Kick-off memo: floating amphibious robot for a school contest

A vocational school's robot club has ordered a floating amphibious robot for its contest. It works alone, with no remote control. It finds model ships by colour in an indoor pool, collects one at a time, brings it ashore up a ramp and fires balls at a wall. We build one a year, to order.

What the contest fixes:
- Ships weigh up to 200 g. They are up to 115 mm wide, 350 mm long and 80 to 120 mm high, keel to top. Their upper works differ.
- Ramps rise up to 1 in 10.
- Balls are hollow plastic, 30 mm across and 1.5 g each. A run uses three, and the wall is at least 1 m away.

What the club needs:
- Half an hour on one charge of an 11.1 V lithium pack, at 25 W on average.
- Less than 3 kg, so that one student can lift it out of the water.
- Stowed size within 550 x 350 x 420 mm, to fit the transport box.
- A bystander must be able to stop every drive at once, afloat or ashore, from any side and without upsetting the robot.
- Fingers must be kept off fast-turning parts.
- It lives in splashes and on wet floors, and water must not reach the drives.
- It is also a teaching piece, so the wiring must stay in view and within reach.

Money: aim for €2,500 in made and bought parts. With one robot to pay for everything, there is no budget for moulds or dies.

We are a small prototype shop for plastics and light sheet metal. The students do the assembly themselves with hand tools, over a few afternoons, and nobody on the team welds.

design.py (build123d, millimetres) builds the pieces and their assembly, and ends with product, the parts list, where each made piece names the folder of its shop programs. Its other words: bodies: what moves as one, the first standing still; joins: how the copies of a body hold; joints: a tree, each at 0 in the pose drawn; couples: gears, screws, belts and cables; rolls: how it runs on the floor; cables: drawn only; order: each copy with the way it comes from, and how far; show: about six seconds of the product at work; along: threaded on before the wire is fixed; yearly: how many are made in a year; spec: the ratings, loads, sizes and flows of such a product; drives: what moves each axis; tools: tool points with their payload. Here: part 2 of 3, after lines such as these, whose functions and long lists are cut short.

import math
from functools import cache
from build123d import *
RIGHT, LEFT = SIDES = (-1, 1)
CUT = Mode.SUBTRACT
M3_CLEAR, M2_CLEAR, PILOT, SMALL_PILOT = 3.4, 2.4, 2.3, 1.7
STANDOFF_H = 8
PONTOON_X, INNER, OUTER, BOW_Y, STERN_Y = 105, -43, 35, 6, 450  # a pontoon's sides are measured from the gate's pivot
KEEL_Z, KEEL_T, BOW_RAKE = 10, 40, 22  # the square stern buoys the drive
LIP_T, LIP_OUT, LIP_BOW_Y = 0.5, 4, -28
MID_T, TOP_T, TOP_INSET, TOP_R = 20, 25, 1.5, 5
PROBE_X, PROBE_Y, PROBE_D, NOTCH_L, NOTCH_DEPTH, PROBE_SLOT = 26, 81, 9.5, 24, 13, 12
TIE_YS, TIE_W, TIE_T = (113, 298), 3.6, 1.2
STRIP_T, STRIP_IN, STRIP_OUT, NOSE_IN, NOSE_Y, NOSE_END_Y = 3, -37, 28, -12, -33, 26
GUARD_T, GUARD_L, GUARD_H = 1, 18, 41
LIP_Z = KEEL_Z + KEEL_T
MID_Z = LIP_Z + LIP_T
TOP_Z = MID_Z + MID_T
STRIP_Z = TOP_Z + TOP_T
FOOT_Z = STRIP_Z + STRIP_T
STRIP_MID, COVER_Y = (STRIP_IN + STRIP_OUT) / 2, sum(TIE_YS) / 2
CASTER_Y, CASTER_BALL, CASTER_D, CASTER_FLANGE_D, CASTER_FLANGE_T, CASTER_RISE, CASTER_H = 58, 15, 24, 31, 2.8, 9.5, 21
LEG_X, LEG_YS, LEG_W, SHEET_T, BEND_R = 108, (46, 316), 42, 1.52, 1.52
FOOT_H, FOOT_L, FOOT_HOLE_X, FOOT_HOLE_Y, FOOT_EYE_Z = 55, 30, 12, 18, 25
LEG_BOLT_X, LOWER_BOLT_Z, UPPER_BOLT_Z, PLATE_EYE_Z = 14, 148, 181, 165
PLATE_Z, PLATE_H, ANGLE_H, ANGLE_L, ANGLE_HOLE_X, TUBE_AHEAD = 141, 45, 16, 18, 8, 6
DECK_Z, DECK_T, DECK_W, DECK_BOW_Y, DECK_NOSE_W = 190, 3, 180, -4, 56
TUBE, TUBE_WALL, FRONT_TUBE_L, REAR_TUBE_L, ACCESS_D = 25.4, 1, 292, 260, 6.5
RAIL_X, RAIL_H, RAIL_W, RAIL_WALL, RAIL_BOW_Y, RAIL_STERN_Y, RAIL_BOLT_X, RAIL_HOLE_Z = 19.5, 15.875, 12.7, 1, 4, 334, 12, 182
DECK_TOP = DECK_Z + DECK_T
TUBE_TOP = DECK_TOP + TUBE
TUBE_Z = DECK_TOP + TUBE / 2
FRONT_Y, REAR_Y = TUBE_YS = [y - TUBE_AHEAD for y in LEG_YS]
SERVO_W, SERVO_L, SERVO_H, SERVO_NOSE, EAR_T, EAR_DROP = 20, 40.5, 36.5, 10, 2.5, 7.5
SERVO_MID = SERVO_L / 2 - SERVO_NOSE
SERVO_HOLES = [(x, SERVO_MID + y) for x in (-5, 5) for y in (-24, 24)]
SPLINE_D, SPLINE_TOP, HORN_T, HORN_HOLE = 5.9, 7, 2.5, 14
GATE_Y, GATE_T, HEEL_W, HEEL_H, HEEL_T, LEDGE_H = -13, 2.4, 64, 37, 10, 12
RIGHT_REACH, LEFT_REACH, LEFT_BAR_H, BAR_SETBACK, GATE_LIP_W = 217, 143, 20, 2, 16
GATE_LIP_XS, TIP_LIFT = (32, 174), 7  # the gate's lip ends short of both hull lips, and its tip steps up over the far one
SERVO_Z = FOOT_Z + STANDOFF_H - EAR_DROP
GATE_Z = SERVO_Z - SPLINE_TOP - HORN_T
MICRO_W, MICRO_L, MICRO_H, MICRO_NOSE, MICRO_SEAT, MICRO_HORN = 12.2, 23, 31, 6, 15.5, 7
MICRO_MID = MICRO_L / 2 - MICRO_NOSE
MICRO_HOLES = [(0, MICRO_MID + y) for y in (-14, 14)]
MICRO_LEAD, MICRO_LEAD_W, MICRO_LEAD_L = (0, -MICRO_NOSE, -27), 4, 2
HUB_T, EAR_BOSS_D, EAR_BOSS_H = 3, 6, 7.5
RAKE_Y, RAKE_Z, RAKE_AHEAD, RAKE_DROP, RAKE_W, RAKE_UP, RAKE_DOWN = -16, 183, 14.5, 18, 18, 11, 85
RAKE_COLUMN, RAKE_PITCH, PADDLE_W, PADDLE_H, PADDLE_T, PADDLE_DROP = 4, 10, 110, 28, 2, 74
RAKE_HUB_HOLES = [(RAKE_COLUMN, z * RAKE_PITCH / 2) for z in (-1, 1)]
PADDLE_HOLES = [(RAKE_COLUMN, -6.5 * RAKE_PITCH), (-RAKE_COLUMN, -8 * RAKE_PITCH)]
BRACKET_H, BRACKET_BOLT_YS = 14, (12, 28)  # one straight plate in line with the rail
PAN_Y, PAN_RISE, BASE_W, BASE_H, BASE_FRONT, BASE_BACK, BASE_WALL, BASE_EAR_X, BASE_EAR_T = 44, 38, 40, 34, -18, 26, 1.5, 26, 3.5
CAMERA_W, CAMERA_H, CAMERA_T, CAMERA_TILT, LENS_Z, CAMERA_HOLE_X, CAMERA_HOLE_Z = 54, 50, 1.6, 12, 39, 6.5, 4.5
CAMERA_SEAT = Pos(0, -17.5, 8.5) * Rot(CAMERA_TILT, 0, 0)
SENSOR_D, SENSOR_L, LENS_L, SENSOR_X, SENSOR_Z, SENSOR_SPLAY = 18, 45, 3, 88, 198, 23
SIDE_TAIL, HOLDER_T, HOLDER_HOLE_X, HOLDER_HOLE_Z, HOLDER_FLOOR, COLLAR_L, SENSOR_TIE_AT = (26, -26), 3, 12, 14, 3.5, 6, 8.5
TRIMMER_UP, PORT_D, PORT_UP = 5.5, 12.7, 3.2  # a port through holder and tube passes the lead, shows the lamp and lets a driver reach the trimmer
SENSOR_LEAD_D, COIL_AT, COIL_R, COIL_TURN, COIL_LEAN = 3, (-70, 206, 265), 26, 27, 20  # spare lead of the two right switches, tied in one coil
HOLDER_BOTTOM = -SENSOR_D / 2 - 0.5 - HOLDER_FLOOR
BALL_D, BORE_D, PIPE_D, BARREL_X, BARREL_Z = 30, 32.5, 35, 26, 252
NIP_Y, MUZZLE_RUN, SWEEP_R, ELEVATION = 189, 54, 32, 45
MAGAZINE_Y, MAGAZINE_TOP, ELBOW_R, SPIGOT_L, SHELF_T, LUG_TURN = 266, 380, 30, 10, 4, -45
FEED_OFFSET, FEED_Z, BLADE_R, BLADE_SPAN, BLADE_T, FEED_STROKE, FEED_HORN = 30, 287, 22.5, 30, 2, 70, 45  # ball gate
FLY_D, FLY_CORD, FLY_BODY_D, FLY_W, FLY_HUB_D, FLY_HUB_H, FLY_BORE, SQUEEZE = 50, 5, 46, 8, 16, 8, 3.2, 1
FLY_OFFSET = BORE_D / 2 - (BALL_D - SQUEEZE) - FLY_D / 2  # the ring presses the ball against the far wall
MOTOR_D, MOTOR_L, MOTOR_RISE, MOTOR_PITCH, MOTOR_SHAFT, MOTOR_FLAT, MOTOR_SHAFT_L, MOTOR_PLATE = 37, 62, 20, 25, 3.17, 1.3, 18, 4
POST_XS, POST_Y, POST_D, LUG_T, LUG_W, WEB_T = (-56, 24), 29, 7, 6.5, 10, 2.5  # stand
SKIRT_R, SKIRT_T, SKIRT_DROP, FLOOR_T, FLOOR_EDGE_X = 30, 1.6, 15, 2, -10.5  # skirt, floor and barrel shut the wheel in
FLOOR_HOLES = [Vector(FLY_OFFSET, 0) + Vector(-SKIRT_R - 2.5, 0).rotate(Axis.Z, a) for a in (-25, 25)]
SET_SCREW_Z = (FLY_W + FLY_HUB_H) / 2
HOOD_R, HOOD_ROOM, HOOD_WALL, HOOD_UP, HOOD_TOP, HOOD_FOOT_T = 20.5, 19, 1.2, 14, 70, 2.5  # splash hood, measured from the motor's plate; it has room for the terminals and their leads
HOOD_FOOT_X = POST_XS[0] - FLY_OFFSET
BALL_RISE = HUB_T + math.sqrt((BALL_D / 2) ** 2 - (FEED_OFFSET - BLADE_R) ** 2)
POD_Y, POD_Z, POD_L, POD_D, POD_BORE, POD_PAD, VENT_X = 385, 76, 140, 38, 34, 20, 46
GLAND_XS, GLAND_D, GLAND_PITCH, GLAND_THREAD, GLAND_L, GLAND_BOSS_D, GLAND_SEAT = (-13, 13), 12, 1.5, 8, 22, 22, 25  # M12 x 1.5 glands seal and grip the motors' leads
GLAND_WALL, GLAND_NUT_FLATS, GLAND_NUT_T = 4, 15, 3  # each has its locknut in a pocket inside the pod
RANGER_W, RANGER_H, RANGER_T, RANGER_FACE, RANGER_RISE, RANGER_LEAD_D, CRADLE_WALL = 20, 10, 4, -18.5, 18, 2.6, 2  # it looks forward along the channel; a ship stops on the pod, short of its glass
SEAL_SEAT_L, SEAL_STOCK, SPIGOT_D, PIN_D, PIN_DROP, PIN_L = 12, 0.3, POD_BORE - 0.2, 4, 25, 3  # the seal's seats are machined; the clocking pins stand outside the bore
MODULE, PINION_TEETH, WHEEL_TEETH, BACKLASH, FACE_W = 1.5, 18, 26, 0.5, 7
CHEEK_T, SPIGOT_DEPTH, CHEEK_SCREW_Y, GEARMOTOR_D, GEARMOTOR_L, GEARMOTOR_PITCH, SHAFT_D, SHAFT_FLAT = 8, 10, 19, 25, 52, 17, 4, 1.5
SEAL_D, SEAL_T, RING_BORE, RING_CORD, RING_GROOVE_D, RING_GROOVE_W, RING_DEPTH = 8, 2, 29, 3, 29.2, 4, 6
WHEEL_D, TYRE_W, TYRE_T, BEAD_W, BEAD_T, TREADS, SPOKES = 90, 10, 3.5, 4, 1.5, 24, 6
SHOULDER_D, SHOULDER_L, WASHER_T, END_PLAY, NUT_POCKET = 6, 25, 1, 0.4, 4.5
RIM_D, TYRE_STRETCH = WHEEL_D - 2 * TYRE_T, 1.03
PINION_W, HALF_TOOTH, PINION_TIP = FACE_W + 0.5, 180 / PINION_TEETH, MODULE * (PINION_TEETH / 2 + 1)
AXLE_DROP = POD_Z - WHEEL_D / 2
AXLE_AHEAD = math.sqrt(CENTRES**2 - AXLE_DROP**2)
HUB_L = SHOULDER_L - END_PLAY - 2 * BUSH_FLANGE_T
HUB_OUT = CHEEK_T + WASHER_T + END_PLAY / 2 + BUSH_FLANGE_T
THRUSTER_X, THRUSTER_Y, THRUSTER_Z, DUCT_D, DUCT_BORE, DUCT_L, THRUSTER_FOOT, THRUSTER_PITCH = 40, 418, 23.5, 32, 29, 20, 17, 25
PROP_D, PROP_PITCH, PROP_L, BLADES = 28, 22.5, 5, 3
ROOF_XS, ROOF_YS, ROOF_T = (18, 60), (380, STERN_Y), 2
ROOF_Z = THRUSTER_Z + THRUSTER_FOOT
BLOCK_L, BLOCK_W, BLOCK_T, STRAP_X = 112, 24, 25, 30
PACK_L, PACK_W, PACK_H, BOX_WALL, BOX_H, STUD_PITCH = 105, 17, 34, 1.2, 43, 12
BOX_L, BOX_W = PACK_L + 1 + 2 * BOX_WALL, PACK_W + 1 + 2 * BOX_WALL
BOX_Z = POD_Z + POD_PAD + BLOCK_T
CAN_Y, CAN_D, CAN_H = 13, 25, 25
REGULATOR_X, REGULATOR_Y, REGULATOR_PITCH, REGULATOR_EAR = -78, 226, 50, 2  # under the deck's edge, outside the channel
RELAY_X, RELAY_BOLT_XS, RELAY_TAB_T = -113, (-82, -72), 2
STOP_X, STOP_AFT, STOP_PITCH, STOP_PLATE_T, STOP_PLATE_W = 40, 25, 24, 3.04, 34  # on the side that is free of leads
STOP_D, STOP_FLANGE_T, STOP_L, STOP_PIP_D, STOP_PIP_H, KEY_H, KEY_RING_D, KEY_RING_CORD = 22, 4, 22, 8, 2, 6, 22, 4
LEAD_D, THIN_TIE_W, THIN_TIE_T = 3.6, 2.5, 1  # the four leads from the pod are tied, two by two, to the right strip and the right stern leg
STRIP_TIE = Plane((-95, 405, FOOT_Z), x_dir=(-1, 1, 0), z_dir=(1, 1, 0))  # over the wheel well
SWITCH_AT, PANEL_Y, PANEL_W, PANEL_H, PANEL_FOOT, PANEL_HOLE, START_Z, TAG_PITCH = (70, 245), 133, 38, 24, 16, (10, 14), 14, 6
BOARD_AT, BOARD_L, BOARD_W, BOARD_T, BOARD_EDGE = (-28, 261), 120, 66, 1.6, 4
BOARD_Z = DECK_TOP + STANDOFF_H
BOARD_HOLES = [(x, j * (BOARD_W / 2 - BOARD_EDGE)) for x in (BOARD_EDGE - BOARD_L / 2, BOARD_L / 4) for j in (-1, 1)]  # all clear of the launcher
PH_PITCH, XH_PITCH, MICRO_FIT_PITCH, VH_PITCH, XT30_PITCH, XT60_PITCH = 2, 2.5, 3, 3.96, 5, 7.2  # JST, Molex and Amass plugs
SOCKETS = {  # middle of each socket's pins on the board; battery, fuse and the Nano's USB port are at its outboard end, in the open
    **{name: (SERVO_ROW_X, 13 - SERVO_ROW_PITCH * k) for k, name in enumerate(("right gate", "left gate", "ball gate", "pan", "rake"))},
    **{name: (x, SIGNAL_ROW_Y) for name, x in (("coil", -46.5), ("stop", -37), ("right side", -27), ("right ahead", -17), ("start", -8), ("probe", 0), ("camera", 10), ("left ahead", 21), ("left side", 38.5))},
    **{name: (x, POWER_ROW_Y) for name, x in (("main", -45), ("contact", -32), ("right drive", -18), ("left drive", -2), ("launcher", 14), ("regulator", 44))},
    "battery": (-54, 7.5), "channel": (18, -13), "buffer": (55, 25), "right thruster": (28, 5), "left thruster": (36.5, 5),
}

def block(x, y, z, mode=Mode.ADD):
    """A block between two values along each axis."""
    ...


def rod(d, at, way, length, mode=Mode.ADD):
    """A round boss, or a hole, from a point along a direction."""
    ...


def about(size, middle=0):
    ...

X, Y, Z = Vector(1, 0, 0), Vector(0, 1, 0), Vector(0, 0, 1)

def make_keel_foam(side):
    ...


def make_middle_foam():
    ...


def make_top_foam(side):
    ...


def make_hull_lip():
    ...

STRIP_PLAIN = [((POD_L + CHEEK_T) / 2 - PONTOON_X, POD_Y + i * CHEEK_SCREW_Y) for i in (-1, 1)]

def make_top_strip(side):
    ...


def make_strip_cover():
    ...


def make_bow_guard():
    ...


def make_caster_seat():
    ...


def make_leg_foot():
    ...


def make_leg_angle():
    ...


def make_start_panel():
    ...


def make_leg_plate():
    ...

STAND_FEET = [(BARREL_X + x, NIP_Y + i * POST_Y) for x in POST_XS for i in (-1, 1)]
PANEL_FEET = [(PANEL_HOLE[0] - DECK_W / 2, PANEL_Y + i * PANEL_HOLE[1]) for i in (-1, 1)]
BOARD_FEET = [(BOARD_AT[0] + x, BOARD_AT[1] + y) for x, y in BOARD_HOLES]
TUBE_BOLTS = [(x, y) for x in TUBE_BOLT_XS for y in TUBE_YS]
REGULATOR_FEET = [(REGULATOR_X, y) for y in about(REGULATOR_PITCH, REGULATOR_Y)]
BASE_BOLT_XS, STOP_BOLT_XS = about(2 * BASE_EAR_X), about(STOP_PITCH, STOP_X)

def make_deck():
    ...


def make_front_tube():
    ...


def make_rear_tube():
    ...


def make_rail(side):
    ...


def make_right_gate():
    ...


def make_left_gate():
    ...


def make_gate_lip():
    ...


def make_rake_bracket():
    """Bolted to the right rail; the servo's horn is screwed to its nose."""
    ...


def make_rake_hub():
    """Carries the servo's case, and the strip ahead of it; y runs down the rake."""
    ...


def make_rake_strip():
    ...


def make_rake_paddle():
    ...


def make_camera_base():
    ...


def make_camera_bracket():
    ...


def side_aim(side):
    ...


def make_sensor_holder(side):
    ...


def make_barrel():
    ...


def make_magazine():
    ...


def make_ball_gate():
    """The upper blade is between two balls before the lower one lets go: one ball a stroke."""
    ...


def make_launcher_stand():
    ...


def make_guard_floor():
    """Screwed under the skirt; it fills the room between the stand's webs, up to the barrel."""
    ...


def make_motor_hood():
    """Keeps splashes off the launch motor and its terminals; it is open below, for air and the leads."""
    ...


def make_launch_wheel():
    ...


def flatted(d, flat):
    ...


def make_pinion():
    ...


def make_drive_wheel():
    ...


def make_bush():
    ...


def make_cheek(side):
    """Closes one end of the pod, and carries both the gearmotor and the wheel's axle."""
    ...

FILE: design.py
@cache
def make_drive_pod():
    roof, (front, back), aft = ROOF_Z - POD_Z, (y - POD_Y for y in ROOF_YS), THRUSTER_Y - POD_Y
    with BuildPart() as pod:
        rod(POD_D, (-POD_L / 2, 0, 0), X, POD_L)
        block(about(BLOCK_L), about(18), (0, POD_PAD))
        for s in SIDES:
            inner, outer = (s * x for x in ROOF_XS)
            block((inner, outer), (front, back), (roof, roof + ROOF_T))
            with BuildSketch([Plane.YZ.offset(x) for x in (inner + s * ROOF_T / 2, outer - s * ROOF_T / 2)]):  # webs
                Polygon((front, roof), (back - 12, roof), (back - 12, roof + ROOF_T + 1), (POD_D / 2 - 3, -8), (front, -8), align=None)
            extrude(amount=ROOF_T / 2, both=True)
            for d, x in ((5, 0), *((M3_CLEAR, x) for x in about(THRUSTER_PITCH))):
                rod(d, (s * THRUSTER_X + x, aft, roof), Z, ROOF_T, CUT)
            block((outer, s * POD_L / 2), about(PIN_D + 3), (-PIN_DROP - PIN_D, 0))
            rod(PIN_D, (s * POD_L / 2, 0, -PIN_DROP), s * X, PIN_L)
        for x in GLAND_XS:
            rod(GLAND_BOSS_D, (x, 0, 0), Y, GLAND_SEAT)
            rod(GLAND_D + 0.4, (x, 0, 0), Y, GLAND_SEAT, CUT)
        with BuildSketch([Plane((x, 0, 0), x_dir=Z, z_dir=Y) for x in GLAND_XS]):
            RegularPolygon(GLAND_NUT_FLATS / 2 + 0.25, 6, major_radius=False)
        extrude(amount=GLAND_SEAT - GLAND_WALL, dir=Y, mode=CUT)
        rod(12, (VENT_X, 0, 0), Y, POD_D / 2 + 1)
        rod(3, (VENT_X, 0, 0), Y, POD_D, CUT)
        pocket = (RANGER_FACE, RANGER_FACE + RANGER_T)  # cradle for the channel ranger, with a notch for its lead
        block(about(RANGER_W + 2 * CRADLE_WALL), (RANGER_FACE, pocket[1] + CRADLE_WALL), (0, RANGER_RISE + RANGER_H / 2 + CRADLE_WALL))
        block(about(RANGER_W + 0.4), pocket, about(RANGER_H + 0.4, RANGER_RISE), CUT)
        block((-RANGER_W, 0), pocket, about(RANGER_LEAD_D + 0.6, RANGER_RISE), CUT)
        rod(POD_BORE - 2 * SEAL_STOCK, (-POD_L / 2, 0, 0), X, POD_L, CUT)
        for s in SIDES:
            with Locations(Plane((s * POD_L / 2, 0, 0), z_dir=-s * X)):
                rod(POD_BORE, (0, 0, 0), Z, SEAL_SEAT_L, CUT)
                Cone(POD_BORE / 2 + 1, POD_BORE / 2, 2.5, align=(Align.CENTER, Align.CENTER, Align.MIN), mode=CUT)  # unbroken lead-in for the O-ring
        chamfer(pod.edges().group_by(Axis.X)[0] + pod.edges().group_by(Axis.X)[-1], 0.5)
    return pod.part


# ---------------------------------------------------------------- supply


@cache
def make_battery_block():
    with BuildPart() as riser:
        block(about(BLOCK_L), about(BLOCK_W), (0, BLOCK_T))
    return riser.part


@cache
def make_battery_box():
    with BuildPart() as box:
        with BuildSketch():
            RectangleRounded(BOX_L, BOX_W, 2)
        extrude(amount=BOX_H)
        block(about(BOX_L - 2 * BOX_WALL), about(BOX_W - 2 * BOX_WALL), (BOX_WALL, BOX_H), CUT)
        with BuildSketch(Plane.XZ.offset(BOX_W / 2)):
            with Locations((0, BOX_H / 2)):
                with GridLocations(STUD_PITCH, STUD_PITCH, 9, 3):
                    Circle(4)
                    Circle(2.5, mode=CUT)
        extrude(amount=1.8)
        block(about(BOX_L), about(12), (BOX_WALL, BOX_H), CUT)  # the ends drain, and a finger lifts the pack there
        for x in about(2 * STRAP_X):
            block(about(TIE_W + 0.4, x), about(BOX_W), (BOX_WALL + PACK_H, BOX_H), CUT)
    return box.part


@cache
def make_stop_plate():
    with BuildPart() as plate:
        with BuildSketch():
            with Locations((0, -6)):
                RectangleRounded(STOP_PLATE_W, STOP_AFT + 19, 4, align=(Align.CENTER, Align.MIN))
            with GridLocations(STOP_PITCH, 0, 2, 1):
                Circle(M3_CLEAR / 2, mode=CUT)
            with Locations((0, STOP_AFT)):
                Circle(8.15, mode=CUT)
        extrude(amount=STOP_PLATE_T)
    return plate.part


@cache
def make_controller_board():
    with BuildPart() as board:
        with BuildSketch():
            Rectangle(BOARD_L, BOARD_W)
            with Locations(BOARD_HOLES):
                Circle(1.6, mode=CUT)
        extrude(amount=BOARD_T)
    return board.part


# ---------------------------------------------------------------- bought parts


@cache
def make_screw(d, length, head_d, head_h, key, dome=0.3):
    with BuildPart() as screw:
        rod(head_d, (0, 0, 0), Z, head_h)
        fillet(screw.edges().group_by(Axis.Z)[-1], dome)
        rod(d, (0, 0, 0), -Z, length)
        with BuildSketch(Plane.XY.offset(head_h)):
            if key:
                RegularPolygon(key / 2, 6, major_radius=False)
            else:
                Rectangle(d, 0.6)
                Rectangle(0.6, d)
        extrude(amount=-0.6 * head_h, mode=CUT)
    return screw.part


def make_button_screw(length):
    return make_screw(3, length, 5.7, 1.65, 2, 1.4)


def make_tapping_screw(length):
    return make_screw(2.9, length, 5.5, 2.4, 0, 1)


def make_small_tapping_screw():
    return make_screw(2.2, 9.5, 4.2, 1.8, 0, 0.7)


@cache
def make_sunk_screw(length):
    with BuildPart() as screw:
        Cone(1.5, 3.36, 1.86, align=(Align.CENTER, Align.CENTER, Align.MAX))
        rod(3, (0, 0, 0), -Z, length)
        with BuildSketch():
            RegularPolygon(1, 6, major_radius=False)
        extrude(amount=-1.1, mode=CUT)
    return screw.part


@cache
def make_set_screw(length):
    with BuildPart() as screw:
        rod(3, (0, 0, 0), -Z, length)
        with BuildSketch():
            RegularPolygon(0.75, 6, major_radius=False)
        extrude(amount=-2, mode=CUT)
    return screw.part


@cache
def make_nut(d, flats, height, collar=0):
    with BuildPart() as nut:
        with BuildSketch():
            RegularPolygon(flats / 2, 6, major_radius=False)
        extrude(amount=height)
        if collar:
            rod(flats - 0.3, (0, 0, height), Z, collar)
        Hole(d / 2)
    return nut.part


@cache
def make_ring(bore, outside, height):
    with BuildPart() as ring:
        rod(outside, (0, 0, 0), Z, height)
        if bore:
            Hole(bore / 2)
    return ring.part


@cache
def make_o_ring(bore, cord):
    with BuildPart() as ring:
        Torus((bore + cord) / 2, cord / 2)
    return ring.part


@cache
def make_tyre():
    """The bore has its free size, under the rim's."""
    bore = RIM_D / TYRE_STRETCH
    with BuildPart() as tyre:
        Cylinder(WHEEL_D / 2, TYRE_W)
        chamfer(tyre.edges().filter_by(GeomType.CIRCLE), 0.8)
        Cylinder(bore / 2, TYRE_W, mode=CUT)
        Cylinder(bore / 2, BEAD_W)
        Hole(bore / 2 - BEAD_T)
        for s in SIDES:  # staggered grooves let the water out
            with PolarLocations(WHEEL_D / 2, TREADS, s * 90 / TREADS):
                block(about(2.4), about(2), (s * 0.75, s * TYRE_W), CUT)
    return tyre.part


@cache
def make_thruster():
    """Motor, duct and finger guards; z runs aft and y up."""
    with BuildPart() as thruster:
        Cylinder(DUCT_D / 2, DUCT_L)
        block(about(DUCT_D), (9, THRUSTER_FOOT), about(10))
        Cylinder(DUCT_BORE / 2, DUCT_L, mode=CUT)
        rod(15, (0, 0, -4), -Z, 34)
        fillet(thruster.edges().group_by(Axis.Z)[0], 6)
        for ribs, z in ((3, (-DUCT_L / 2, -5)), (4, (DUCT_L / 2 - 2, DUCT_L / 2))):
            with PolarLocations(0, ribs, 90):
                block((0, DUCT_BORE / 2 + 0.5), about(1.4), z)
        rod(2.05, (0, 0, -4), -Z, 8, CUT)
        for x in about(THRUSTER_PITCH):
            rod(3, (x, THRUSTER_FOOT, 0), -Y, 5, CUT)
    return thruster.part


@cache
def make_propeller():
    with BuildSketch(Plane.XY.offset(-PROP_L / 2)) as section:
        Polygon((2, 0), (PROP_D / 2, -2), (PROP_D / 2, 2), align=None)
        Circle(PROP_D / 2, mode=Mode.INTERSECT)
    blade = Solid.extrude_linear_with_rotation(section.sketch.face(), (0, 0, 0), Z * PROP_L, 360 * PROP_L / PROP_PITCH)
    with BuildPart() as propeller:
        Cylinder(4, PROP_L + 2)
        rod(2, (0, 0, 0), -Z, 11.5)
        with PolarLocations(0, BLADES):
            add(blade)
    return propeller.part


@cache
def make_shoulder_screw():
    """ISO 7379, 6 x 25, M5."""
    with BuildPart() as screw:
        add(make_screw(SHOULDER_D, SHOULDER_L, 10, 4.5, 3))
        rod(5, (0, 0, -SHOULDER_L), -Z, 9.5)
    return screw.part


def spline_outline(play=0):
    with BuildSketch() as spline:
        Polygon([Vector(SPLINE_D / 2 + play - 0.3 * (k % 2), 0).rotate(Axis.Z, k * 7.2) for k in range(50)], align=None)
    return spline.sketch


@cache
def make_servo_case():
    along = about(SERVO_L, SERVO_MID)
    with BuildPart() as case:
        block(about(SERVO_W), along, (-SERVO_H, 0))
        fillet(case.edges().filter_by(Axis.Z), 1.5)
        for seam in (-12, -30):
            with BuildSketch(Plane.XY.offset(seam)):
                with Locations((0, SERVO_MID)):
                    Rectangle(SERVO_W, SERVO_L)
                    RectangleRounded(SERVO_W - 0.6, SERVO_L - 0.6, 1.2, mode=CUT)
            extrude(amount=0.4, mode=CUT)
        with BuildSketch(Plane.XY.offset(-EAR_DROP)):
            with Locations((0, SERVO_MID)):
                RectangleRounded(SERVO_W - 1.5, 54.5, 2)
            with Locations(SERVO_HOLES):
                Circle(2, mode=CUT)
        extrude(amount=-EAR_T)
        block(about(1.5), about(52, SERVO_MID), (-EAR_DROP, 2 - EAR_DROP))
        rod(13, (0, 0, 0), Z, 2.5)
        block(about(6.5), (-SERVO_NOSE - 3, 0), about(4, -33))  # grommet
        rod(SPLINE_D + 0.1, (0, 0, -6), Z, 9, CUT)
        with Locations((0, SERVO_MID, -SERVO_H)):
            with GridLocations(SERVO_W - 6, SERVO_L - 6, 2, 2):
                Cylinder(2.1, 2.4, mode=CUT)  # the case's four screws
                Cylinder(1.75, 1.2, align=(Align.CENTER, Align.CENTER, Align.MIN))
                Box(2.2, 0.5, 1.2, mode=CUT)
                Box(0.5, 2.2, 1.2, mode=CUT)
    return case.part


@cache
def make_servo_spline():
    with BuildPart() as spline:
        rod(SPLINE_D, (0, 0, -6), Z, 8.8)
        extrude(Plane.XY.offset(2.8) * spline_outline(), SPLINE_TOP - 2.8)
        rod(3, (0, 0, SPLINE_TOP), -Z, 6, CUT)
    return spline.part


@cache
def make_horn():
    with BuildPart() as horn:
        with BuildSketch():
            SlotCenterToCenter(46, 7)
            with GridLocations(2 * HORN_HOLE, 0, 2, 1):
                Circle(M2_CLEAR / 2, mode=CUT)
        extrude(amount=HORN_T)
        rod(9, (0, 0, -4), Z, 4 + HORN_T)
        extrude(spline_outline(0.02), -4, mode=CUT)
        Hole(1.6)
    return horn.part


@cache
def make_micro_case():
    with BuildPart() as case:
        block(about(MICRO_W), about(MICRO_L, MICRO_MID), (-MICRO_H, -9))
        fillet(case.edges().filter_by(Axis.Z), 0.8)
        with BuildSketch(Plane.XY.offset(-MICRO_SEAT)):
            with Locations((0, MICRO_MID)):
                RectangleRounded(MICRO_W - 0.4, 32.4, 1)
            with Locations(MICRO_HOLES):
                Circle(M2_CLEAR / 2, mode=CUT)
        extrude(amount=EAR_T)
        rod(11.6, (0, 0, -9), Z, 4)
        rod(5.5, (0, 6, -9), Z, 4)
        block(about(MICRO_LEAD_W), (-MICRO_NOSE - MICRO_LEAD_L, 0), about(1.6, MICRO_LEAD[2]))  # root of the lead
        rod(4.9, (0, 0, -10), Z, 5, CUT)
    return case.part


@cache
def make_micro_output():
    """The spline with the horn that comes on it."""
    with BuildPart() as output:
        with BuildSketch():
            SlotCenterToCenter(2 * MICRO_HORN + 1, 5)
            with GridLocations(2 * MICRO_HORN, 0, 2, 1):
                Circle(1, mode=CUT)
        extrude(amount=-HORN_T)
        rod(7, (0, 0, 0), -Z, 4.7)
        rod(4.8, (0, 0, 0), -Z, 10)
    return output.part


@cache
def make_gearmotor():
    with BuildPart() as motor:
        rod(GEARMOTOR_D, (0, 0, 0), -Z, 21)
        rod(GEARMOTOR_D - 0.6, (0, 0, 0), -Z, GEARMOTOR_L)
        rod(7, (0, 0, 0), Z, 2.5)
        rod(SHAFT_D + 0.05, (0, 0, -6), Z, 9, CUT)
        for x in about(GEARMOTOR_PITCH):
            rod(3, (x, 0, 0), -Z, 6, CUT)
            block(about(0.6, x / 3), about(2.5), (-GEARMOTOR_L - 3, -GEARMOTOR_L))
    return motor.part


@cache
def make_gearmotor_shaft():
    with BuildPart() as shaft:
        rod(SHAFT_D, (0, 0, -6), Z, 6 + HUB_OUT - 0.5)
        extrude(Plane.XY.offset(HUB_OUT - 0.5) * flatted(SHAFT_D - 0.02, SHAFT_FLAT), PINION_W)
    return shaft.part


@cache
def make_launch_motor():
    with BuildPart() as motor:
        rod(MOTOR_D, (0, 0, 0), Z, MOTOR_L)
        chamfer(motor.edges().group_by(Axis.Z)[0], 1)
        rod(13, (0, 0, 0), -Z, 3.5)
        block((-MOTOR_D / 2 - 3, 0), about(10), (MOTOR_L - 16, MOTOR_L - 5))  # terminals
        rod(MOTOR_SHAFT + 0.05, (0, 0, -4), Z, 14, CUT)
        for y in about(MOTOR_PITCH):
            rod(3, (0, y, 0), Z, 6, CUT)
    return motor.part


@cache
def make_motor_end():
    with BuildPart() as end:
        rod(MOTOR_D, (0, 0, 0), Z, 3)
        chamfer(end.edges().group_by(Axis.Z)[-1], 1)
        rod(11, (0, 0, 3), Z, 1.5)
    return end.part


@cache
def make_launch_shaft():
    with BuildPart() as shaft:
        rod(MOTOR_SHAFT, (0, 0, 10), -Z, 16)
        extrude(Plane.XY.offset(-6) * flatted(MOTOR_SHAFT, MOTOR_FLAT), 6 - MOTOR_SHAFT_L)
    return shaft.part


@cache
def make_camera():
    with BuildPart() as camera:
        block(about(CAMERA_W), (-CAMERA_T, 0), (0, CAMERA_H))
        block(about(17), (-7, 0), about(17, LENS_Z))  # holder of the M12 x 0.5 lens
        for d, out in ((15, 14), (12, 17), (17, 23)):
            rod(d, (0, -out, LENS_Z), Y, 6 if d == 17 else out)
        rod(12, (0, -23, LENS_Z), Y, 1, CUT)
        rod(16.5, (0, -14, LENS_Z), Y, 2)  # lock ring
        for x in about(20):  # ears of the holder
            rod(5, (x, 0, LENS_Z), -Y, 5)
        for x, z, across, up, high in ((4, 20, 15, 15, 1.4), (-14, 22, 5, 4, 1.2), (-19, 13, 4, 6, 1.6), (-18, 40, 6, 5, 1), (21, 23, 4, 7, 1.5), (20, 9, 4, 4, 1.5)):
            block(about(across, x), (-CAMERA_T - high, 0), about(up, z))
        for x, z, columns, rows in ((-19, 28.5, 4, 2), (-20, 46, 3, 1), (-10, 14, 2, 3), (-22, 21, 2, 2), (16, 20, 1, 5), (20, 32, 3, 2)):  # chip parts
            with Locations(Plane((x, -CAMERA_T, z), X, -Y)):
                with GridLocations(3, 2.6, columns, rows):
                    Box(2, 1.25, 1.6)
        block((-25, -16), (0, 9), (25, 46))  # 2 x 5 ribbon header
        block((14, 24), (0, 4), (30, 38))
        for x, z in ((-CAMERA_HOLE_X, CAMERA_HOLE_Z), (CAMERA_HOLE_X, CAMERA_HOLE_Z), (-23.5, 3.5), (23.5, 3.5)):
            rod(3.2, (x, 0, z), -Y, CAMERA_T, CUT)
    return camera.part


@cache
def make_sensor():
    """The lead leaves the middle of the tail; the range trimmer and the lamp lie above it."""
    with BuildPart() as sensor:
        rod(SENSOR_D, (0, 0, 0), Z, SENSOR_L - LENS_L)
        rod(3.5, (0, TRIMMER_UP, 0), Z, 1, CUT)
        block(about(3), about(0.6, TRIMMER_UP), (0, 1.8), CUT)
        rod(2, (3.5, 3, 0), Z, 0.5, CUT)
    return sensor.part


@cache
def make_sensor_lens():
    with BuildPart() as lens:
        rod(SENSOR_D - 1, (0, 0, 0), Z, LENS_L)
        chamfer(lens.edges().group_by(Axis.Z)[-1], 0.8)
        for x in (-3.5, 3.5):
            rod(5, (x, 0, LENS_L), -Z, 0.6, CUT)
    return lens.part


@cache
def make_water_probe():
    with BuildPart() as probe:
        rod(PROBE_D - 0.2, (0, 0, 0), -Z, MID_T - 2)
        for y in (-2, 2):
            rod(1.5, (0, y, 0), -Z, MID_T + 14)
    return probe.part


@cache
def make_regulator():
    with BuildPart() as unit:
        block(about(24), about(40), (-26, 0))
        for y in range(-15, 16, 6):
            block((-12, -5), about(3, y), (-26, -REGULATOR_EAR), CUT)
        block(about(10), about(REGULATOR_PITCH + 9), (-REGULATOR_EAR, 0))
        for y in about(REGULATOR_PITCH):
            rod(M3_CLEAR, (0, y, 0), -Z, REGULATOR_EAR, CUT)
    return unit.part


@cache
def make_capacitor():
    with BuildPart() as can:
        rod(CAN_D, (0, 0, 0), Z, CAN_H)
        fillet(can.edges().filter_by(GeomType.CIRCLE), 0.8)
        rod(CAN_D - 4, (0, 0, CAN_H), -Z, 0.8, CUT)
        with Locations((0, 0, CAN_H)):
            with PolarLocations(CAN_D / 2 - 1, 6, 30):  # crimps in the rim
                Box(3, 2.5, 1.6, mode=CUT)
        for x in (-5, 5):
            block(about(0.8, x), about(3), (CAN_H - 1, CAN_H + 3))
    return can.part


@cache
def make_relay():
    with BuildPart() as relay:
        block(about(24), about(22), (0, 24))
        fillet(relay.edges().filter_by(Axis.Z), 1.5)
        block((0, RELAY_BOLT_XS[1] - RELAY_X + 5), about(12), (0, RELAY_TAB_T))
        for x in RELAY_BOLT_XS:
            rod(M3_CLEAR, (x - RELAY_X, 0, 0), Z, RELAY_TAB_T, CUT)
        with Locations((0, 0, 26)):
            with GridLocations(12, 10, 2, 2):
                Box(6.3, 0.8, 6)
    return relay.part


@cache
def make_stop_switch():
    """A potted reed contact, which the magnet of the key holds closed."""
    with BuildPart() as switch:
        rod(STOP_D, (0, 0, 0), Z, STOP_FLANGE_T)
        rod(16, (0, 0, 0), -Z, 12)
        rod(14, (0, 0, 0), -Z, STOP_L)
    return switch.part


@cache
def make_stop_keeper():
    """The steel cone on the switch, which the key's magnet holds on to."""
    with BuildPart() as keeper:
        Cone(STOP_PIP_D / 2, STOP_PIP_D / 2 - STOP_PIP_H, STOP_PIP_H, align=(Align.CENTER, Align.CENTER, Align.MIN))
    return keeper.part


@cache
def make_stop_key():
    """It sits on a cone, so that a pull from any side takes it off."""
    with BuildPart() as key:
        rod(STOP_D, (0, 0, 0), Z, KEY_H)
        fillet(key.edges().group_by(Axis.Z)[-1], 2)
        add(make_stop_keeper(), mode=CUT)
        with Locations(Plane((0, 0, KEY_H + KEY_RING_D / 2 - 0.5), x_dir=X, z_dir=Y)):
            Torus(KEY_RING_D / 2, KEY_RING_CORD / 2)
    return key.part


@cache
def make_start_button():
    with BuildPart() as button:
        rod(14, (0, 0, 0), Z, 1.5)
        rod(9, (0, 0, 0), Z, 3)
        rod(12, (0, 0, 0), -Z, 9)
        rod(10, (0, 0, 0), -Z, 12)
        for x in about(TAG_PITCH):
            block(about(0.6, x), about(2.8), (-16, -12))
    return button.part


@cache
def make_main_switch():
    with BuildPart() as switch:
        block(about(15), about(26), (-16, 0))
        rod(12, (0, 0, 0), Z, 10)
        rod(4, (0, 0, 8), (0, -0.18, 1), 18)
        for y in (-2, 2):
            block(about(4), about(0.8, y), (-20, -16))
    return switch.part


@cache
def make_caster_cup():
    """A 15 mm ball transfer unit, measured from the middle of its ball."""
    seat = CASTER_RISE - CASTER_BALL / 2
    with BuildPart() as cup:
        rod(CASTER_D, (0, 0, seat), Z, CASTER_H - CASTER_RISE)
        rod(CASTER_FLANGE_D, (0, 0, seat), -Z, CASTER_FLANGE_T)
        with Locations((0, 0, seat - CASTER_FLANGE_T)):
            Cone(8.5, CASTER_D / 2, 2.5, align=(Align.CENTER, Align.CENTER, Align.MAX))
        Sphere(CASTER_BALL / 2 + 0.05, mode=CUT)
    return cup.part


@cache
def make_grommet(hole, bore):
    with BuildPart() as grommet:
        rod(hole + 2.5, (0, 0, 0), Z, 2)
        rod(hole + 0.7, (0, 0, 0), -Z, 4)
        Hole(bore / 2)
    return grommet.part


@cache
def make_gland():
    """Body, cap nut and the sealing insert, drawn closed on its lead."""
    with BuildPart() as gland:
        rod(GLAND_D, (0, 0, -GLAND_THREAD), Z, GLAND_THREAD + GLAND_L)
        fillet(gland.edges().group_by(Axis.Z)[-1], 3)
        for flats, z, height in ((15, 0, 3.5), (14.5, 5.5, 10.5)):
            with BuildSketch(Plane.XY.offset(z)):
                RegularPolygon(flats / 2, 6, major_radius=False)
            extrude(amount=height)
        rod(7, (0, 0, -GLAND_THREAD), Z, GLAND_THREAD + GLAND_L / 2, CUT)
        Hole(LEAD_D / 2)
    return gland.part


@cache
def make_channel_ranger():
    with BuildPart() as ranger:
        block(about(RANGER_W), about(RANGER_H), (-RANGER_T, 0))
        fillet(ranger.edges().filter_by(Axis.Z), 1)
        with BuildSketch():  # cover glass
            SlotOverall(10, 5)
        extrude(amount=-0.5, mode=CUT)
    return ranger.part


@cache
def make_battery():
    with BuildPart() as pack:
        block(about(PACK_L), about(PACK_W), (0, PACK_H))
        fillet(pack.edges().filter_by(Axis.X), 2)
    return pack.part


@cache
def make_ball(d):
    with BuildPart() as ball:
        Sphere(d / 2)
    return ball.part


def tie_round(outline, head, tail=0, width=TIE_W, thickness=TIE_T):
    with BuildPart() as tie:
        with BuildSketch():
            add(outline)
            offset(amount=thickness)
            add(outline, mode=CUT)
        extrude(amount=width / 2, both=True)
        block(about(5 * thickness, head[0]), (head[1] + 0.2, head[1] + 4 * thickness), about(width))
        if tail:
            with Locations(Pos(head[0], head[1] + 3 * thickness) * Rot(0, 0, 40)):
                block((0, tail), about(thickness), about(width))
    return tie.part


def tie_on_leads(root, depth, tail):
    """Round four leads that lie on y = 0, and through holes to a depth behind them, where its legs are root apart."""
    with BuildSketch() as outline:
        Polygon((root / 2, -depth), (LEAD_D, LEAD_D / 4), (LEAD_D, 2 * LEAD_D), (-LEAD_D, 2 * LEAD_D), (-LEAD_D, LEAD_D / 4), (-root / 2, -depth), align=None)
        fillet(outline.vertices().group_by(Axis.Y)[-1], LEAD_D / 2)
    return tie_round(outline.sketch, (0, 2 * LEAD_D), tail, THIN_TIE_W, THIN_TIE_T)


@cache
def make_strip_tie():
    return tie_on_leads(2 * LEAD_D, STRIP_T, 8)


@cache
def make_leg_tie():
    return tie_on_leads(SHEET_T, LEG_W / 2 - LEG_BOLT_X - THIN_TIE_T, 8)


@cache
def make_coil_tie():
    with BuildSketch() as outline:
        SlotOverall(2 * SENSOR_LEAD_D, SENSOR_LEAD_D)
    return tie_round(outline.sketch, (0, SENSOR_LEAD_D / 2), 28, THIN_TIE_W, THIN_TIE_T)


@cache
def make_hull_tie():
    top = FOOT_Z - KEEL_Z
    with BuildSketch() as outline:
        Polygon((INNER + TIE_T, 0), (OUTER, 0), (OUTER, top - 7), (STRIP_OUT, top), (STRIP_IN - 1, top), (INNER + TIE_T, top - 5), align=None)
    return tie_round(outline.sketch, (STRIP_OUT - 14, top), 12)


@cache
def make_sensor_tie():
    with BuildSketch() as outline:
        Circle(SENSOR_D / 2)
        Rectangle(SENSOR_D, -HOLDER_BOTTOM, align=(Align.CENTER, Align.MAX))
    return tie_round(outline.sketch, (0, SENSOR_D / 2), 10)


@cache
def make_battery_tie():
    r, waist, top = POD_D / 2, BOX_Z - POD_Z, BOX_Z + BOX_WALL + PACK_H - POD_Z
    leave = Vector(r, 0).rotate(Axis.Z, 9)
    with BuildSketch() as outline:
        with BuildLine():
            ThreePointArc((-leave.X, leave.Y), (0, -r), leave)
            Polyline(leave, (BLOCK_W / 2, waist), (BOX_W / 2, top), (-BOX_W / 2, top), (-BLOCK_W / 2, waist), (-leave.X, leave.Y))
        make_face()
    return tie_round(outline.sketch, (0, top))


# ---------------------------------------------------------------- places


def facing(at, way, x=None):
    """The place whose z axis points along way."""
    return Plane(at, x_dir=x, z_dir=way).location


def layer_at(side, z, thickness):
    """A flat layer of the left pontoon; it is turned over for the right one."""
    return Pos(PONTOON_X, 0, z) if side == LEFT else Pos(-PONTOON_X, 0, z + thickness) * Rot(0, 180, 0)


def on_horn(place):
    return [place * Pos(x, 0, HUB_T) for x in about(2 * MICRO_HORN)]


def on_ears(place):
    return [place * Pos(x, y, EAR_T - MICRO_SEAT) for x, y in MICRO_HOLES]


def opposite(screws, grip):
    """The places that face the heads of these screws from the far side of what they clamp."""
    return [place * Pos(0, 0, -grip) * Rot(180, 0, 0) for place in screws]


LEGS = [(s * LEG_X, y) for s in SIDES for y in LEG_YS]
SERVOS = [Pos(s * PONTOON_X, GATE_Y, SERVO_Z) * Rot(0, 180, 0) for s in SIDES]
GATES = [Pos(s * PONTOON_X, GATE_Y, GATE_Z) for s in SIDES]
CASTERS = [Pos(s * PONTOON_X, CASTER_Y, CASTER_BALL / 2) for s in SIDES]
RAKE = facing((-RAIL_X, RAKE_Y, RAKE_Z), -X, Y)
PAN = Pos(0, PAN_Y, TUBE_TOP + PAN_RISE)
FEED = Pos(BARREL_X + FEED_OFFSET, MAGAZINE_Y, FEED_Z)
NIP = Pos(BARREL_X, NIP_Y, BARREL_Z)
FLY = NIP * Pos(FLY_OFFSET, 0, 0)
MOTOR = FLY * Pos(0, 0, MOTOR_RISE)
CHEEKS = [facing((s * POD_L / 2, POD_Y, POD_Z), s * X, s * Y) for s in SIDES]
AXLES = [cheek * Pos(-s * AXLE_AHEAD, -AXLE_DROP, 0) for s, cheek in zip(SIDES, CHEEKS)]
MESH_ANGLES = [math.degrees(math.atan2(-AXLE_DROP, -s * AXLE_AHEAD)) for s in SIDES]
SHAFTS = [cheek * Rot(0, 0, a + HALF_TOOTH) for cheek, a in zip(CHEEKS, MESH_ANGLES)]
WHEELS = [axle * Pos(0, 0, HUB_OUT) * Rot(0, 0, a + 180 + 180 / WHEEL_TEETH) for axle, a in zip(AXLES, MESH_ANGLES)]
HOLDERS = [Vector(s * SENSOR_X, FRONT_Y - TUBE / 2, SENSOR_Z) for s in SIDES]

SENSORS = [place for s, at in zip(SIDES, HOLDERS) for place in (
    facing(at - HOLDER_T * Y, -Y, X), facing(at + (s * SIDE_TAIL[0], SIDE_TAIL[1], 0), side_aim(s), Z.cross(side_aim(s))))]
GLANDS = [facing((x, POD_Y + GLAND_SEAT, POD_Z), Y, Z) for x in GLAND_XS]
RANGER = facing((0, POD_Y + RANGER_FACE, POD_Z + RANGER_RISE), -Y, X)
LEG_TIE = facing((-LEG_X - LEG_W / 2, LEG_YS[1] + 1.5 * SHEET_T, PLATE_EYE_Z), Z, Y)
COIL = Pos(COIL_AT) * Rot(0, 0, COIL_TURN) * Rot(90 - COIL_LEAN, 0, 0)  # about its x axis, with its y axis toward the tie
THRUSTERS = [facing((s * THRUSTER_X, THRUSTER_Y, THRUSTER_Z), Y, -X) for s in SIDES]
REGULATOR = Pos(REGULATOR_X, REGULATOR_Y, DECK_Z - STANDOFF_H)
STOP = Pos(STOP_X, REAR_Y + STOP_AFT, TUBE_TOP + STOP_PLATE_T)
PANEL = Pos(-DECK_W / 2, PANEL_Y, DECK_TOP) * Rot(0, 0, -90)
START = facing((-DECK_W / 2, PANEL_Y, DECK_TOP + START_Z), -X, Y)
STRIP_FACE = facing((0, RAKE_Y - RAKE_AHEAD, RAKE_Z - RAKE_DROP), -Y, X)

SERVO_SCREWS = [facing((s * PONTOON_X + x, GATE_Y + y, STRIP_Z), -Z, Y) for s in SIDES for x, y in SERVO_HOLES]
FOOT_SCREWS = [facing((x + i * FOOT_HOLE_X, y + FOOT_HOLE_Y, STRIP_Z), -Z, X) for x, y in LEGS for i in (-1, 1)]
LEG_SCREWS = [facing((x + i * LEG_BOLT_X, y + face, z), -Y, X) for x, y in LEGS for face, z in ((0, LOWER_BOLT_Z), (SHEET_T, UPPER_BOLT_Z)) for i in (-1, 1)]
TUBE_SCREWS = [Pos(x, y, DECK_TOP + TUBE_WALL) for x, y in TUBE_BOLTS if abs(x) > RAIL_X]
RAIL_SCREWS = [Pos(x, y, DECK_TOP + TUBE_WALL) for x, y in TUBE_BOLTS if abs(x) < RAIL_X]
BRACKET_SCREWS = [facing((-RAIL_X - HUB_T, y, RAIL_HOLE_Z), -X, Y) for y in BRACKET_BOLT_YS]
REGULATOR_SCREWS = [Pos(x, y, DECK_TOP) for x, y in REGULATOR_FEET]
BASE_SCREWS, RELAY_SCREWS, STOP_SCREWS = ([facing((x, y, TUBE_TOP - TUBE_WALL), -Z, X) for x in xs] for xs, y in ((BASE_BOLT_XS, FRONT_Y), (RELAY_BOLT_XS, REAR_Y), (STOP_BOLT_XS, REAR_Y)))
HOLDER_SCREWS = [facing(at + (x, TUBE_WALL, HOLDER_HOLE_Z), Y, X) for at in HOLDERS for x in about(2 * HOLDER_HOLE_X)]
PADDLE_SCREWS = [STRIP_FACE * Pos(x, z, SHEET_T) for x, z in PADDLE_HOLES]
PANEL_SCREWS = [Pos(x, y, DECK_TOP + SHEET_T) for x, y in PANEL_FEET]
BOARD_SCREWS = [Pos(x, y, BOARD_Z + BOARD_T) for x, y in BOARD_FEET]

if __name__ == "__main__":
    locknut, tapping, small_tapping = make_nut(3, 5.5, 2.4, 1.6), make_tapping_screw(9.5), make_small_tapping_screw()
    short_screw, screw, standoff = make_button_screw(8), make_button_screw(10), make_nut(3, 5, STANDOFF_H)
    assembly = Compound(children=[
        Pos(0, 0, DECK_Z) * make_deck(),  # Deck-1
        Pos(0, FRONT_Y, TUBE_Z) * make_front_tube(),  # Front tube-1
        Pos(0, REAR_Y, TUBE_Z) * make_rear_tube(),  # Rear tube-1
        Pos(-RAIL_X, 0, DECK_Z) * make_rail(RIGHT),  # Right rail-1
        Pos(RAIL_X, 0, DECK_Z) * make_rail(LEFT),  # Left rail-1
        *[place * screw for place in RAIL_SCREWS],  # Rail screw
        *[place * locknut for place in opposite(RAIL_SCREWS, TUBE_WALL + DECK_T + RAIL_WALL)],  # Rail nut
        *[place * screw for place in TUBE_SCREWS],  # Tube screw
        *[place * locknut for place in opposite(TUBE_SCREWS, TUBE_WALL + DECK_T + SHEET_T)],  # Tube nut
        *[Pos(x, y, FOOT_Z) * make_leg_foot() for x, y in LEGS],  # Leg foot
        *[facing((x, y + 2 * SHEET_T, PLATE_Z), -Y, X) * make_leg_plate() for x, y in LEGS],  # Leg plate
        *[Pos(x, y + 3 * SHEET_T, DECK_Z) * Rot(180, 0, 0) * make_leg_angle() for x, y in LEGS],  # Leg angle
        *[place * short_screw for place in LEG_SCREWS],  # Leg screw
        *[place * locknut for place in opposite(LEG_SCREWS, 2 * SHEET_T)],  # Leg nut
        *[place * make_sunk_screw(10) for place in FOOT_SCREWS],  # Foot screw
        *[place * locknut for place in opposite(FOOT_SCREWS, STRIP_T + SHEET_T)],  # Foot nut
        Pos(-PONTOON_X, 0, STRIP_Z) * make_top_strip(RIGHT),  # Right strip-1
        Pos(PONTOON_X, 0, STRIP_Z) * make_top_strip(LEFT),  # Left strip-1
        Pos(-PONTOON_X, 0, TOP_Z) * make_top_foam(RIGHT),  # Right top foam-1
        Pos(PONTOON_X, 0, TOP_Z) * make_top_foam(LEFT),  # Left top foam-1
        *[layer_at(s, MID_Z, MID_T) * make_middle_foam() for s in SIDES],  # Middle foam
        *[layer_at(s, LIP_Z, LIP_T) * make_hull_lip() for s in SIDES],  # Hull lip
        Pos(-PONTOON_X, 0, KEEL_Z) * make_keel_foam(RIGHT),  # Right keel foam-1
        Pos(PONTOON_X, 0, KEEL_Z) * make_keel_foam(LEFT),  # Left keel foam-1
        *[Pos(s * (PONTOON_X + STRIP_MID), COVER_Y, FOOT_Z) * make_strip_cover() for s in SIDES],  # Strip cover
        *[facing((s * (PONTOON_X + OUTER), BOW_Y - 2, STRIP_Z - 1 - GUARD_H / 2), s * X, Y) * make_bow_guard() for s in SIDES],  # Bow guard
        *[facing((s * PONTOON_X, y, KEEL_Z), -s * Y, s * X) * make_hull_tie() for s in SIDES for y in TIE_YS],  # Hull tie
        Pos(-PONTOON_X - PROBE_X, PROBE_Y, TOP_Z) * make_water_probe(),  # Water probe-1
        *[Pos(s * PONTOON_X, CASTER_Y, CASTER_RISE) * make_caster_seat() for s in SIDES],  # Caster seat
        *[place * make_caster_cup() for place in CASTERS],  # Caster cup
        *[place * make_ball(CASTER_BALL) for place in CASTERS],  # Caster ball
        *[place * make_servo_case() for place in SERVOS],  # Gate servo
        *[place * make_servo_spline() for place in SERVOS],  # Gate servo spline
        *[place * make_sunk_screw(6) for place in SERVO_SCREWS],  # Strip screw
        *[place * standoff for place in opposite(SERVO_SCREWS, STRIP_T)],  # Servo standoff
        *[place * make_button_screw(6) for place in opposite(SERVO_SCREWS, STRIP_T + STANDOFF_H + EAR_T)],  # Servo screw
        *[place * Pos(0, 0, SPLINE_TOP) * make_horn() for place in SERVOS],  # Horn
        *[place * Pos(0, 0, SPLINE_TOP + HORN_T) * make_button_screw(6) for place in SERVOS],  # Horn screw
        GATES[0] * make_right_gate(),  # Right gate-1
        GATES[1] * make_left_gate(),  # Left gate-1
        GATES[0] * Pos(sum(GATE_LIP_XS) / 2, BAR_SETBACK + GATE_T - (HEEL_T + GATE_LIP_W) / 2, -HEEL_H - LIP_T) * make_gate_lip(),  # Gate lip-1
        *[place * Pos(x, 0, HORN_T) * small_tapping for place in GATES for x in about(2 * HORN_HOLE)],  # Gate screw
        *[place * make_micro_case() for place in (RAKE, PAN, FEED)],  # Micro servo
        *[place * make_micro_output() for place in (RAKE, PAN, FEED * Rot(0, 0, FEED_HORN))],  # Micro servo horn
        *[place * small_tapping for servo in (RAKE, PAN, FEED) for place in on_ears(servo)],  # Ear screw
        *[place * make_screw(2, 6, 3.8, 2, 1.5) for horn in (RAKE, PAN, FEED * Rot(0, 0, FEED_HORN)) for place in on_horn(horn)],  # Hub screw
        RAKE * make_rake_bracket(),  # Rake bracket-1
        *[place * screw for place in BRACKET_SCREWS],  # Bracket screw
        *[place * locknut for place in opposite(BRACKET_SCREWS, HUB_T + RAIL_WALL)],  # Bracket nut
        RAKE * make_rake_hub(),  # Rake hub-1
        STRIP_FACE * make_rake_strip(),  # Rake strip-1
        *[STRIP_FACE * Pos(x, z, SHEET_T) * tapping for x, z in RAKE_HUB_HOLES],  # Rake screw
        STRIP_FACE * Pos(0, -PADDLE_DROP, -PADDLE_T) * make_rake_paddle(),  # Rake paddle-1
        *[place * short_screw for place in PADDLE_SCREWS],  # Paddle screw
        *[place * locknut for place in opposite(PADDLE_SCREWS, SHEET_T + PADDLE_T)],  # Paddle nut
        Pos(0, PAN_Y, TUBE_TOP) * make_camera_base(),  # Camera base-1
        *[place * screw for place in BASE_SCREWS],  # Base screw
        *[place * locknut for place in opposite(BASE_SCREWS, TUBE_WALL + BASE_EAR_T)],  # Base nut
        PAN * make_camera_bracket(),  # Camera bracket-1
        PAN * CAMERA_SEAT * make_camera(),  # Camera-1
        *[PAN * CAMERA_SEAT * facing((x, -CAMERA_T, CAMERA_HOLE_Z), -Y) * tapping for x in about(2 * CAMERA_HOLE_X)],  # Camera screw
        Pos(HOLDERS[0]) * make_sensor_holder(RIGHT),  # Right sensor holder-1
        Pos(HOLDERS[1]) * make_sensor_holder(LEFT),  # Left sensor holder-1
        *[place * screw for place in HOLDER_SCREWS],  # Holder screw
        *[place * locknut for place in opposite(HOLDER_SCREWS, TUBE_WALL + HOLDER_T)],  # Holder nut
        *[facing(at + (0, TUBE, PORT_UP), Y) * make_grommet(PORT_D, 10) for at in HOLDERS],  # Port grommet
        *[place * make_sensor() for place in SENSORS],  # Infrared sensor
        *[place * Pos(0, 0, SENSOR_L - LENS_L) * make_sensor_lens() for place in SENSORS],  # Sensor lens
        *[place * Pos(0, 0, SENSOR_TIE_AT) * make_sensor_tie() for place in SENSORS],  # Sensor tie
        NIP * make_launcher_stand(),  # Launcher stand-1
        *[facing((x, y, DECK_Z), -Z) * tapping for x, y in STAND_FEET],  # Stand screw
        NIP * make_barrel(),  # Barrel-1
        *[NIP * Pos(POST_XS[1], y, LUG_T) * make_tapping_screw(13) for y in about(2 * POST_Y)],  # Barrel screw
        Pos(BARREL_X, MAGAZINE_Y, BARREL_Z) * make_magazine(),  # Magazine-1
        FEED * make_ball_gate(),  # Ball gate-1
        *[Pos(BARREL_X, MAGAZINE_Y, FEED_Z + BALL_RISE + k * BALL_D) * make_ball(BALL_D) for k in range(3)],  # Ball
        MOTOR * make_launch_motor(),  # Launch motor-1
        MOTOR * Pos(0, 0, MOTOR_L) * make_motor_end(),  # Launch motor end-1
        MOTOR * make_launch_shaft(),  # Launch motor shaft-1
        *[MOTOR * facing((0, y, -MOTOR_PLATE), -Z) * short_screw for y in about(MOTOR_PITCH)],  # Launch motor screw
        MOTOR * make_motor_hood(),  # Motor hood-1
        *[MOTOR * Pos(HOOD_FOOT_X, y, HOOD_FOOT_T) * tapping for y in about(2 * POST_Y)],  # Hood screw
        NIP * Pos(0, 0, -SKIRT_DROP - FLOOR_T) * make_guard_floor(),  # Guard floor-1
        *[NIP * facing(at - (SKIRT_DROP + FLOOR_T) * Z, -Z) * tapping for at in FLOOR_HOLES],  # Guard screw
        FLY * make_launch_wheel(),  # Launch wheel-1
        FLY * make_o_ring(FLY_D - 2 * FLY_CORD, FLY_CORD),  # Launch ring-1
        FLY * facing((-MOTOR_FLAT - 6, 0, SET_SCREW_Z), -X) * make_set_screw(6),  # Set screw-1
        Pos(0, POD_Y, POD_Z) * make_drive_pod(),  # Drive pod-1
        *[place * make_gland() for place in GLANDS],  # Cable gland
        *[place * Pos(0, 0, -GLAND_WALL - GLAND_NUT_T) * make_nut(GLAND_D, GLAND_NUT_FLATS, GLAND_NUT_T) for place in GLANDS],  # Gland nut
        RANGER * make_channel_ranger(),  # Channel sensor-1
        STRIP_TIE.location * make_strip_tie(),  # Strip tie-1
        LEG_TIE * make_leg_tie(),  # Leg tie-1
        COIL * Pos(0, COIL_R, 0) * Rot(0, 180, 0) * make_coil_tie(),  # Coil tie-1
        facing((VENT_X, POD_Y + POD_D / 2 + 1, POD_Z), Y) * make_ring(0, 10, 0.4),  # Pod vent-1
        *[place * make_thruster() for place in THRUSTERS],  # Thruster
        *[place * make_propeller() for place in THRUSTERS],  # Thruster propeller
        *[Pos(x, THRUSTER_Y, ROOF_Z + ROOF_T) * make_button_screw(6) for s in SIDES for x in about(THRUSTER_PITCH, s * THRUSTER_X)],  # Thruster screw
        CHEEKS[0] * make_cheek(RIGHT),  # Right cheek-1
        CHEEKS[1] * make_cheek(LEFT),  # Left cheek-1
        *[Pos(s * (PONTOON_X + x), y, FOOT_Z) * tapping for s in SIDES for x, y in STRIP_PLAIN],  # Cheek screw
        *[place * Pos(0, 0, -RING_DEPTH) * make_o_ring(RING_BORE, RING_CORD) for place in CHEEKS],  # Pod seal
        *[place * make_gearmotor() for place in CHEEKS],  # Gearmotor
        *[place * make_gearmotor_shaft() for place in SHAFTS],  # Gearmotor shaft
        *[place * Pos(x, 0, CHEEK_T) * make_sunk_screw(12) for place in CHEEKS for x in about(GEARMOTOR_PITCH)],  # Gearmotor screw
        *[place * Pos(0, 0, CHEEK_T - SEAL_T) * make_ring(SHAFT_D, SEAL_D, SEAL_T) for place in CHEEKS],  # Lip seal
        *[place * Pos(0, 0, HUB_OUT - 0.5) * Rot(0, 0, -HALF_TOOTH) * make_pinion() for place in SHAFTS],  # Pinion
        *[place * facing((-SHAFT_FLAT - 8, 0, HUB_OUT - 0.5 + PINION_W / 2), -X) * make_set_screw(8) for place in SHAFTS],  # Pinion screw
        *[place * make_drive_wheel() for place in WHEELS],  # Drive wheel
        *[place * Pos(0, 0, HUB_L - TYRE_W / 2) * make_tyre() for place in WHEELS],  # Tyre
        *[place * end * make_bush() for place in WHEELS for end in (Pos(), facing((0, 0, HUB_L), -Z))],  # Bush
        *[place * Pos(0, 0, CHEEK_T + WASHER_T + SHOULDER_L) * make_shoulder_screw() for place in AXLES],  # Axle screw
        *[place * Pos(0, 0, CHEEK_T) * make_ring(5.3, 10, WASHER_T) for place in AXLES],  # Axle washer
        *[place * Pos(0, 0, NUT_POCKET) * Rot(180, 0, 0) * make_nut(5, 8, 4.7) for place in AXLES],  # Axle nut
        Pos(0, POD_Y, POD_Z + POD_PAD) * make_battery_block(),  # Battery block-1
        Pos(0, POD_Y, BOX_Z) * make_battery_box(),  # Battery box-1
        Pos(0, POD_Y, BOX_Z + BOX_WALL) * make_battery(),  # Battery-1
        *[facing((s * STRAP_X, POD_Y, POD_Z), X, Y) * make_battery_tie() for s in SIDES],  # Battery tie
        Pos(*BOARD_AT, BOARD_Z) * make_controller_board(),  # Controller board-1
        *[place * make_button_screw(6) for place in BOARD_SCREWS],  # Board screw
        *[place * standoff for place in opposite(BOARD_SCREWS, BOARD_T)],  # Board standoff
        *[place * make_button_screw(6) for place in opposite(BOARD_SCREWS, BOARD_T + STANDOFF_H + DECK_T)],  # Deck screw
        REGULATOR * make_regulator(),  # Servo regulator-1
        *[place * make_button_screw(6) for place in REGULATOR_SCREWS + opposite(REGULATOR_SCREWS, DECK_T + STANDOFF_H + REGULATOR_EAR)],  # Regulator screw
        *[place * standoff for place in opposite(REGULATOR_SCREWS, DECK_T)],  # Regulator standoff
        Pos(0, CAN_Y, DECK_Z) * make_capacitor(),  # Buffer capacitor-1
        Pos(RELAY_X, REAR_Y, TUBE_TOP) * make_relay(),  # Power relay-1
        *[place * screw for place in RELAY_SCREWS],  # Relay screw
        *[place * locknut for place in opposite(RELAY_SCREWS, TUBE_WALL + RELAY_TAB_T)],  # Relay nut
        Pos(STOP_X, REAR_Y, TUBE_TOP) * make_stop_plate(),  # Stop plate-1
        *[place * screw for place in STOP_SCREWS],  # Stop plate screw
        *[place * locknut for place in opposite(STOP_SCREWS, TUBE_WALL + STOP_PLATE_T)],  # Stop plate nut
        STOP * make_stop_switch(),  # Stop switch-1
        STOP * Pos(0, 0, STOP_FLANGE_T) * make_stop_keeper(),  # Stop keeper-1
        STOP * Pos(0, 0, STOP_FLANGE_T) * make_stop_key(),  # Stop key-1
        STOP * Pos(0, 0, -STOP_PLATE_T - 3) * make_nut(16, 19, 3),  # Stop switch nut-1
        PANEL * make_start_panel(),  # Start panel-1
        *[place * screw for place in PANEL_SCREWS],  # Panel screw
        *[place * locknut for place in opposite(PANEL_SCREWS, SHEET_T + DECK_T)],  # Panel nut
        START * make_start_button(),  # Start button-1
        Pos(*SWITCH_AT, DECK_Z) * make_main_switch(),  # Main switch-1
        *[place * make_nut(12, 14, 2.5) for place in (*opposite([START], SHEET_T), Pos(*SWITCH_AT, DECK_TOP))],  # Switch nut
    ])


# ---------------------------------------------------------------- wiring


def lead(d, finish, points, first, last):
    """A cable through points (x, y, z) on the frame, or (body, x, y, z); it leaves along first and arrives along last."""
    bodies = [p[0] if len(p) == 4 else "frame" for p in points]
    at = [Vector(*p[-3:]) for p in points]
    ways = [Vector(first), *((b - a).normalized() + (c - b).normalized() for a, b, c in zip(at, at[1:], at[2:])), Vector(last)]
    return {"d": d, "finish": finish, "through": [[body, list(p), list(way.normalized())] for body, p, way in zip(bodies, at, ways)]}


def cores(d, colours, step, points, first, last, pitch=X * XH_PITCH, tags=None):
    """Wires side by side, a step apart; each runs from its own tag to its own pin of a socket."""
    steps = [Vector(tags or step), *[Vector(step)] * (len(points) - 3), pitch, pitch]
    middle = (len(colours) - 1) / 2
    return [lead(d, f"{colour} plastic", [(*p[:-3], *(Vector(*p[-3:]) + s * (k - middle))) for p, s in zip(points, steps)], first, last) for k, colour in enumerate(colours)]


def socket(name, rise=14, across=0):
    """The last two points of a lead that comes down into a socket of the board."""
    x, y = (a + b for a, b in zip(BOARD_AT, SOCKETS[name]))
    return [(x + across, y, BOARD_Z + BOARD_T + up) for up in (rise, 0)]


def spot(place, *at):
    return tuple((place * Pos(*at)).position)
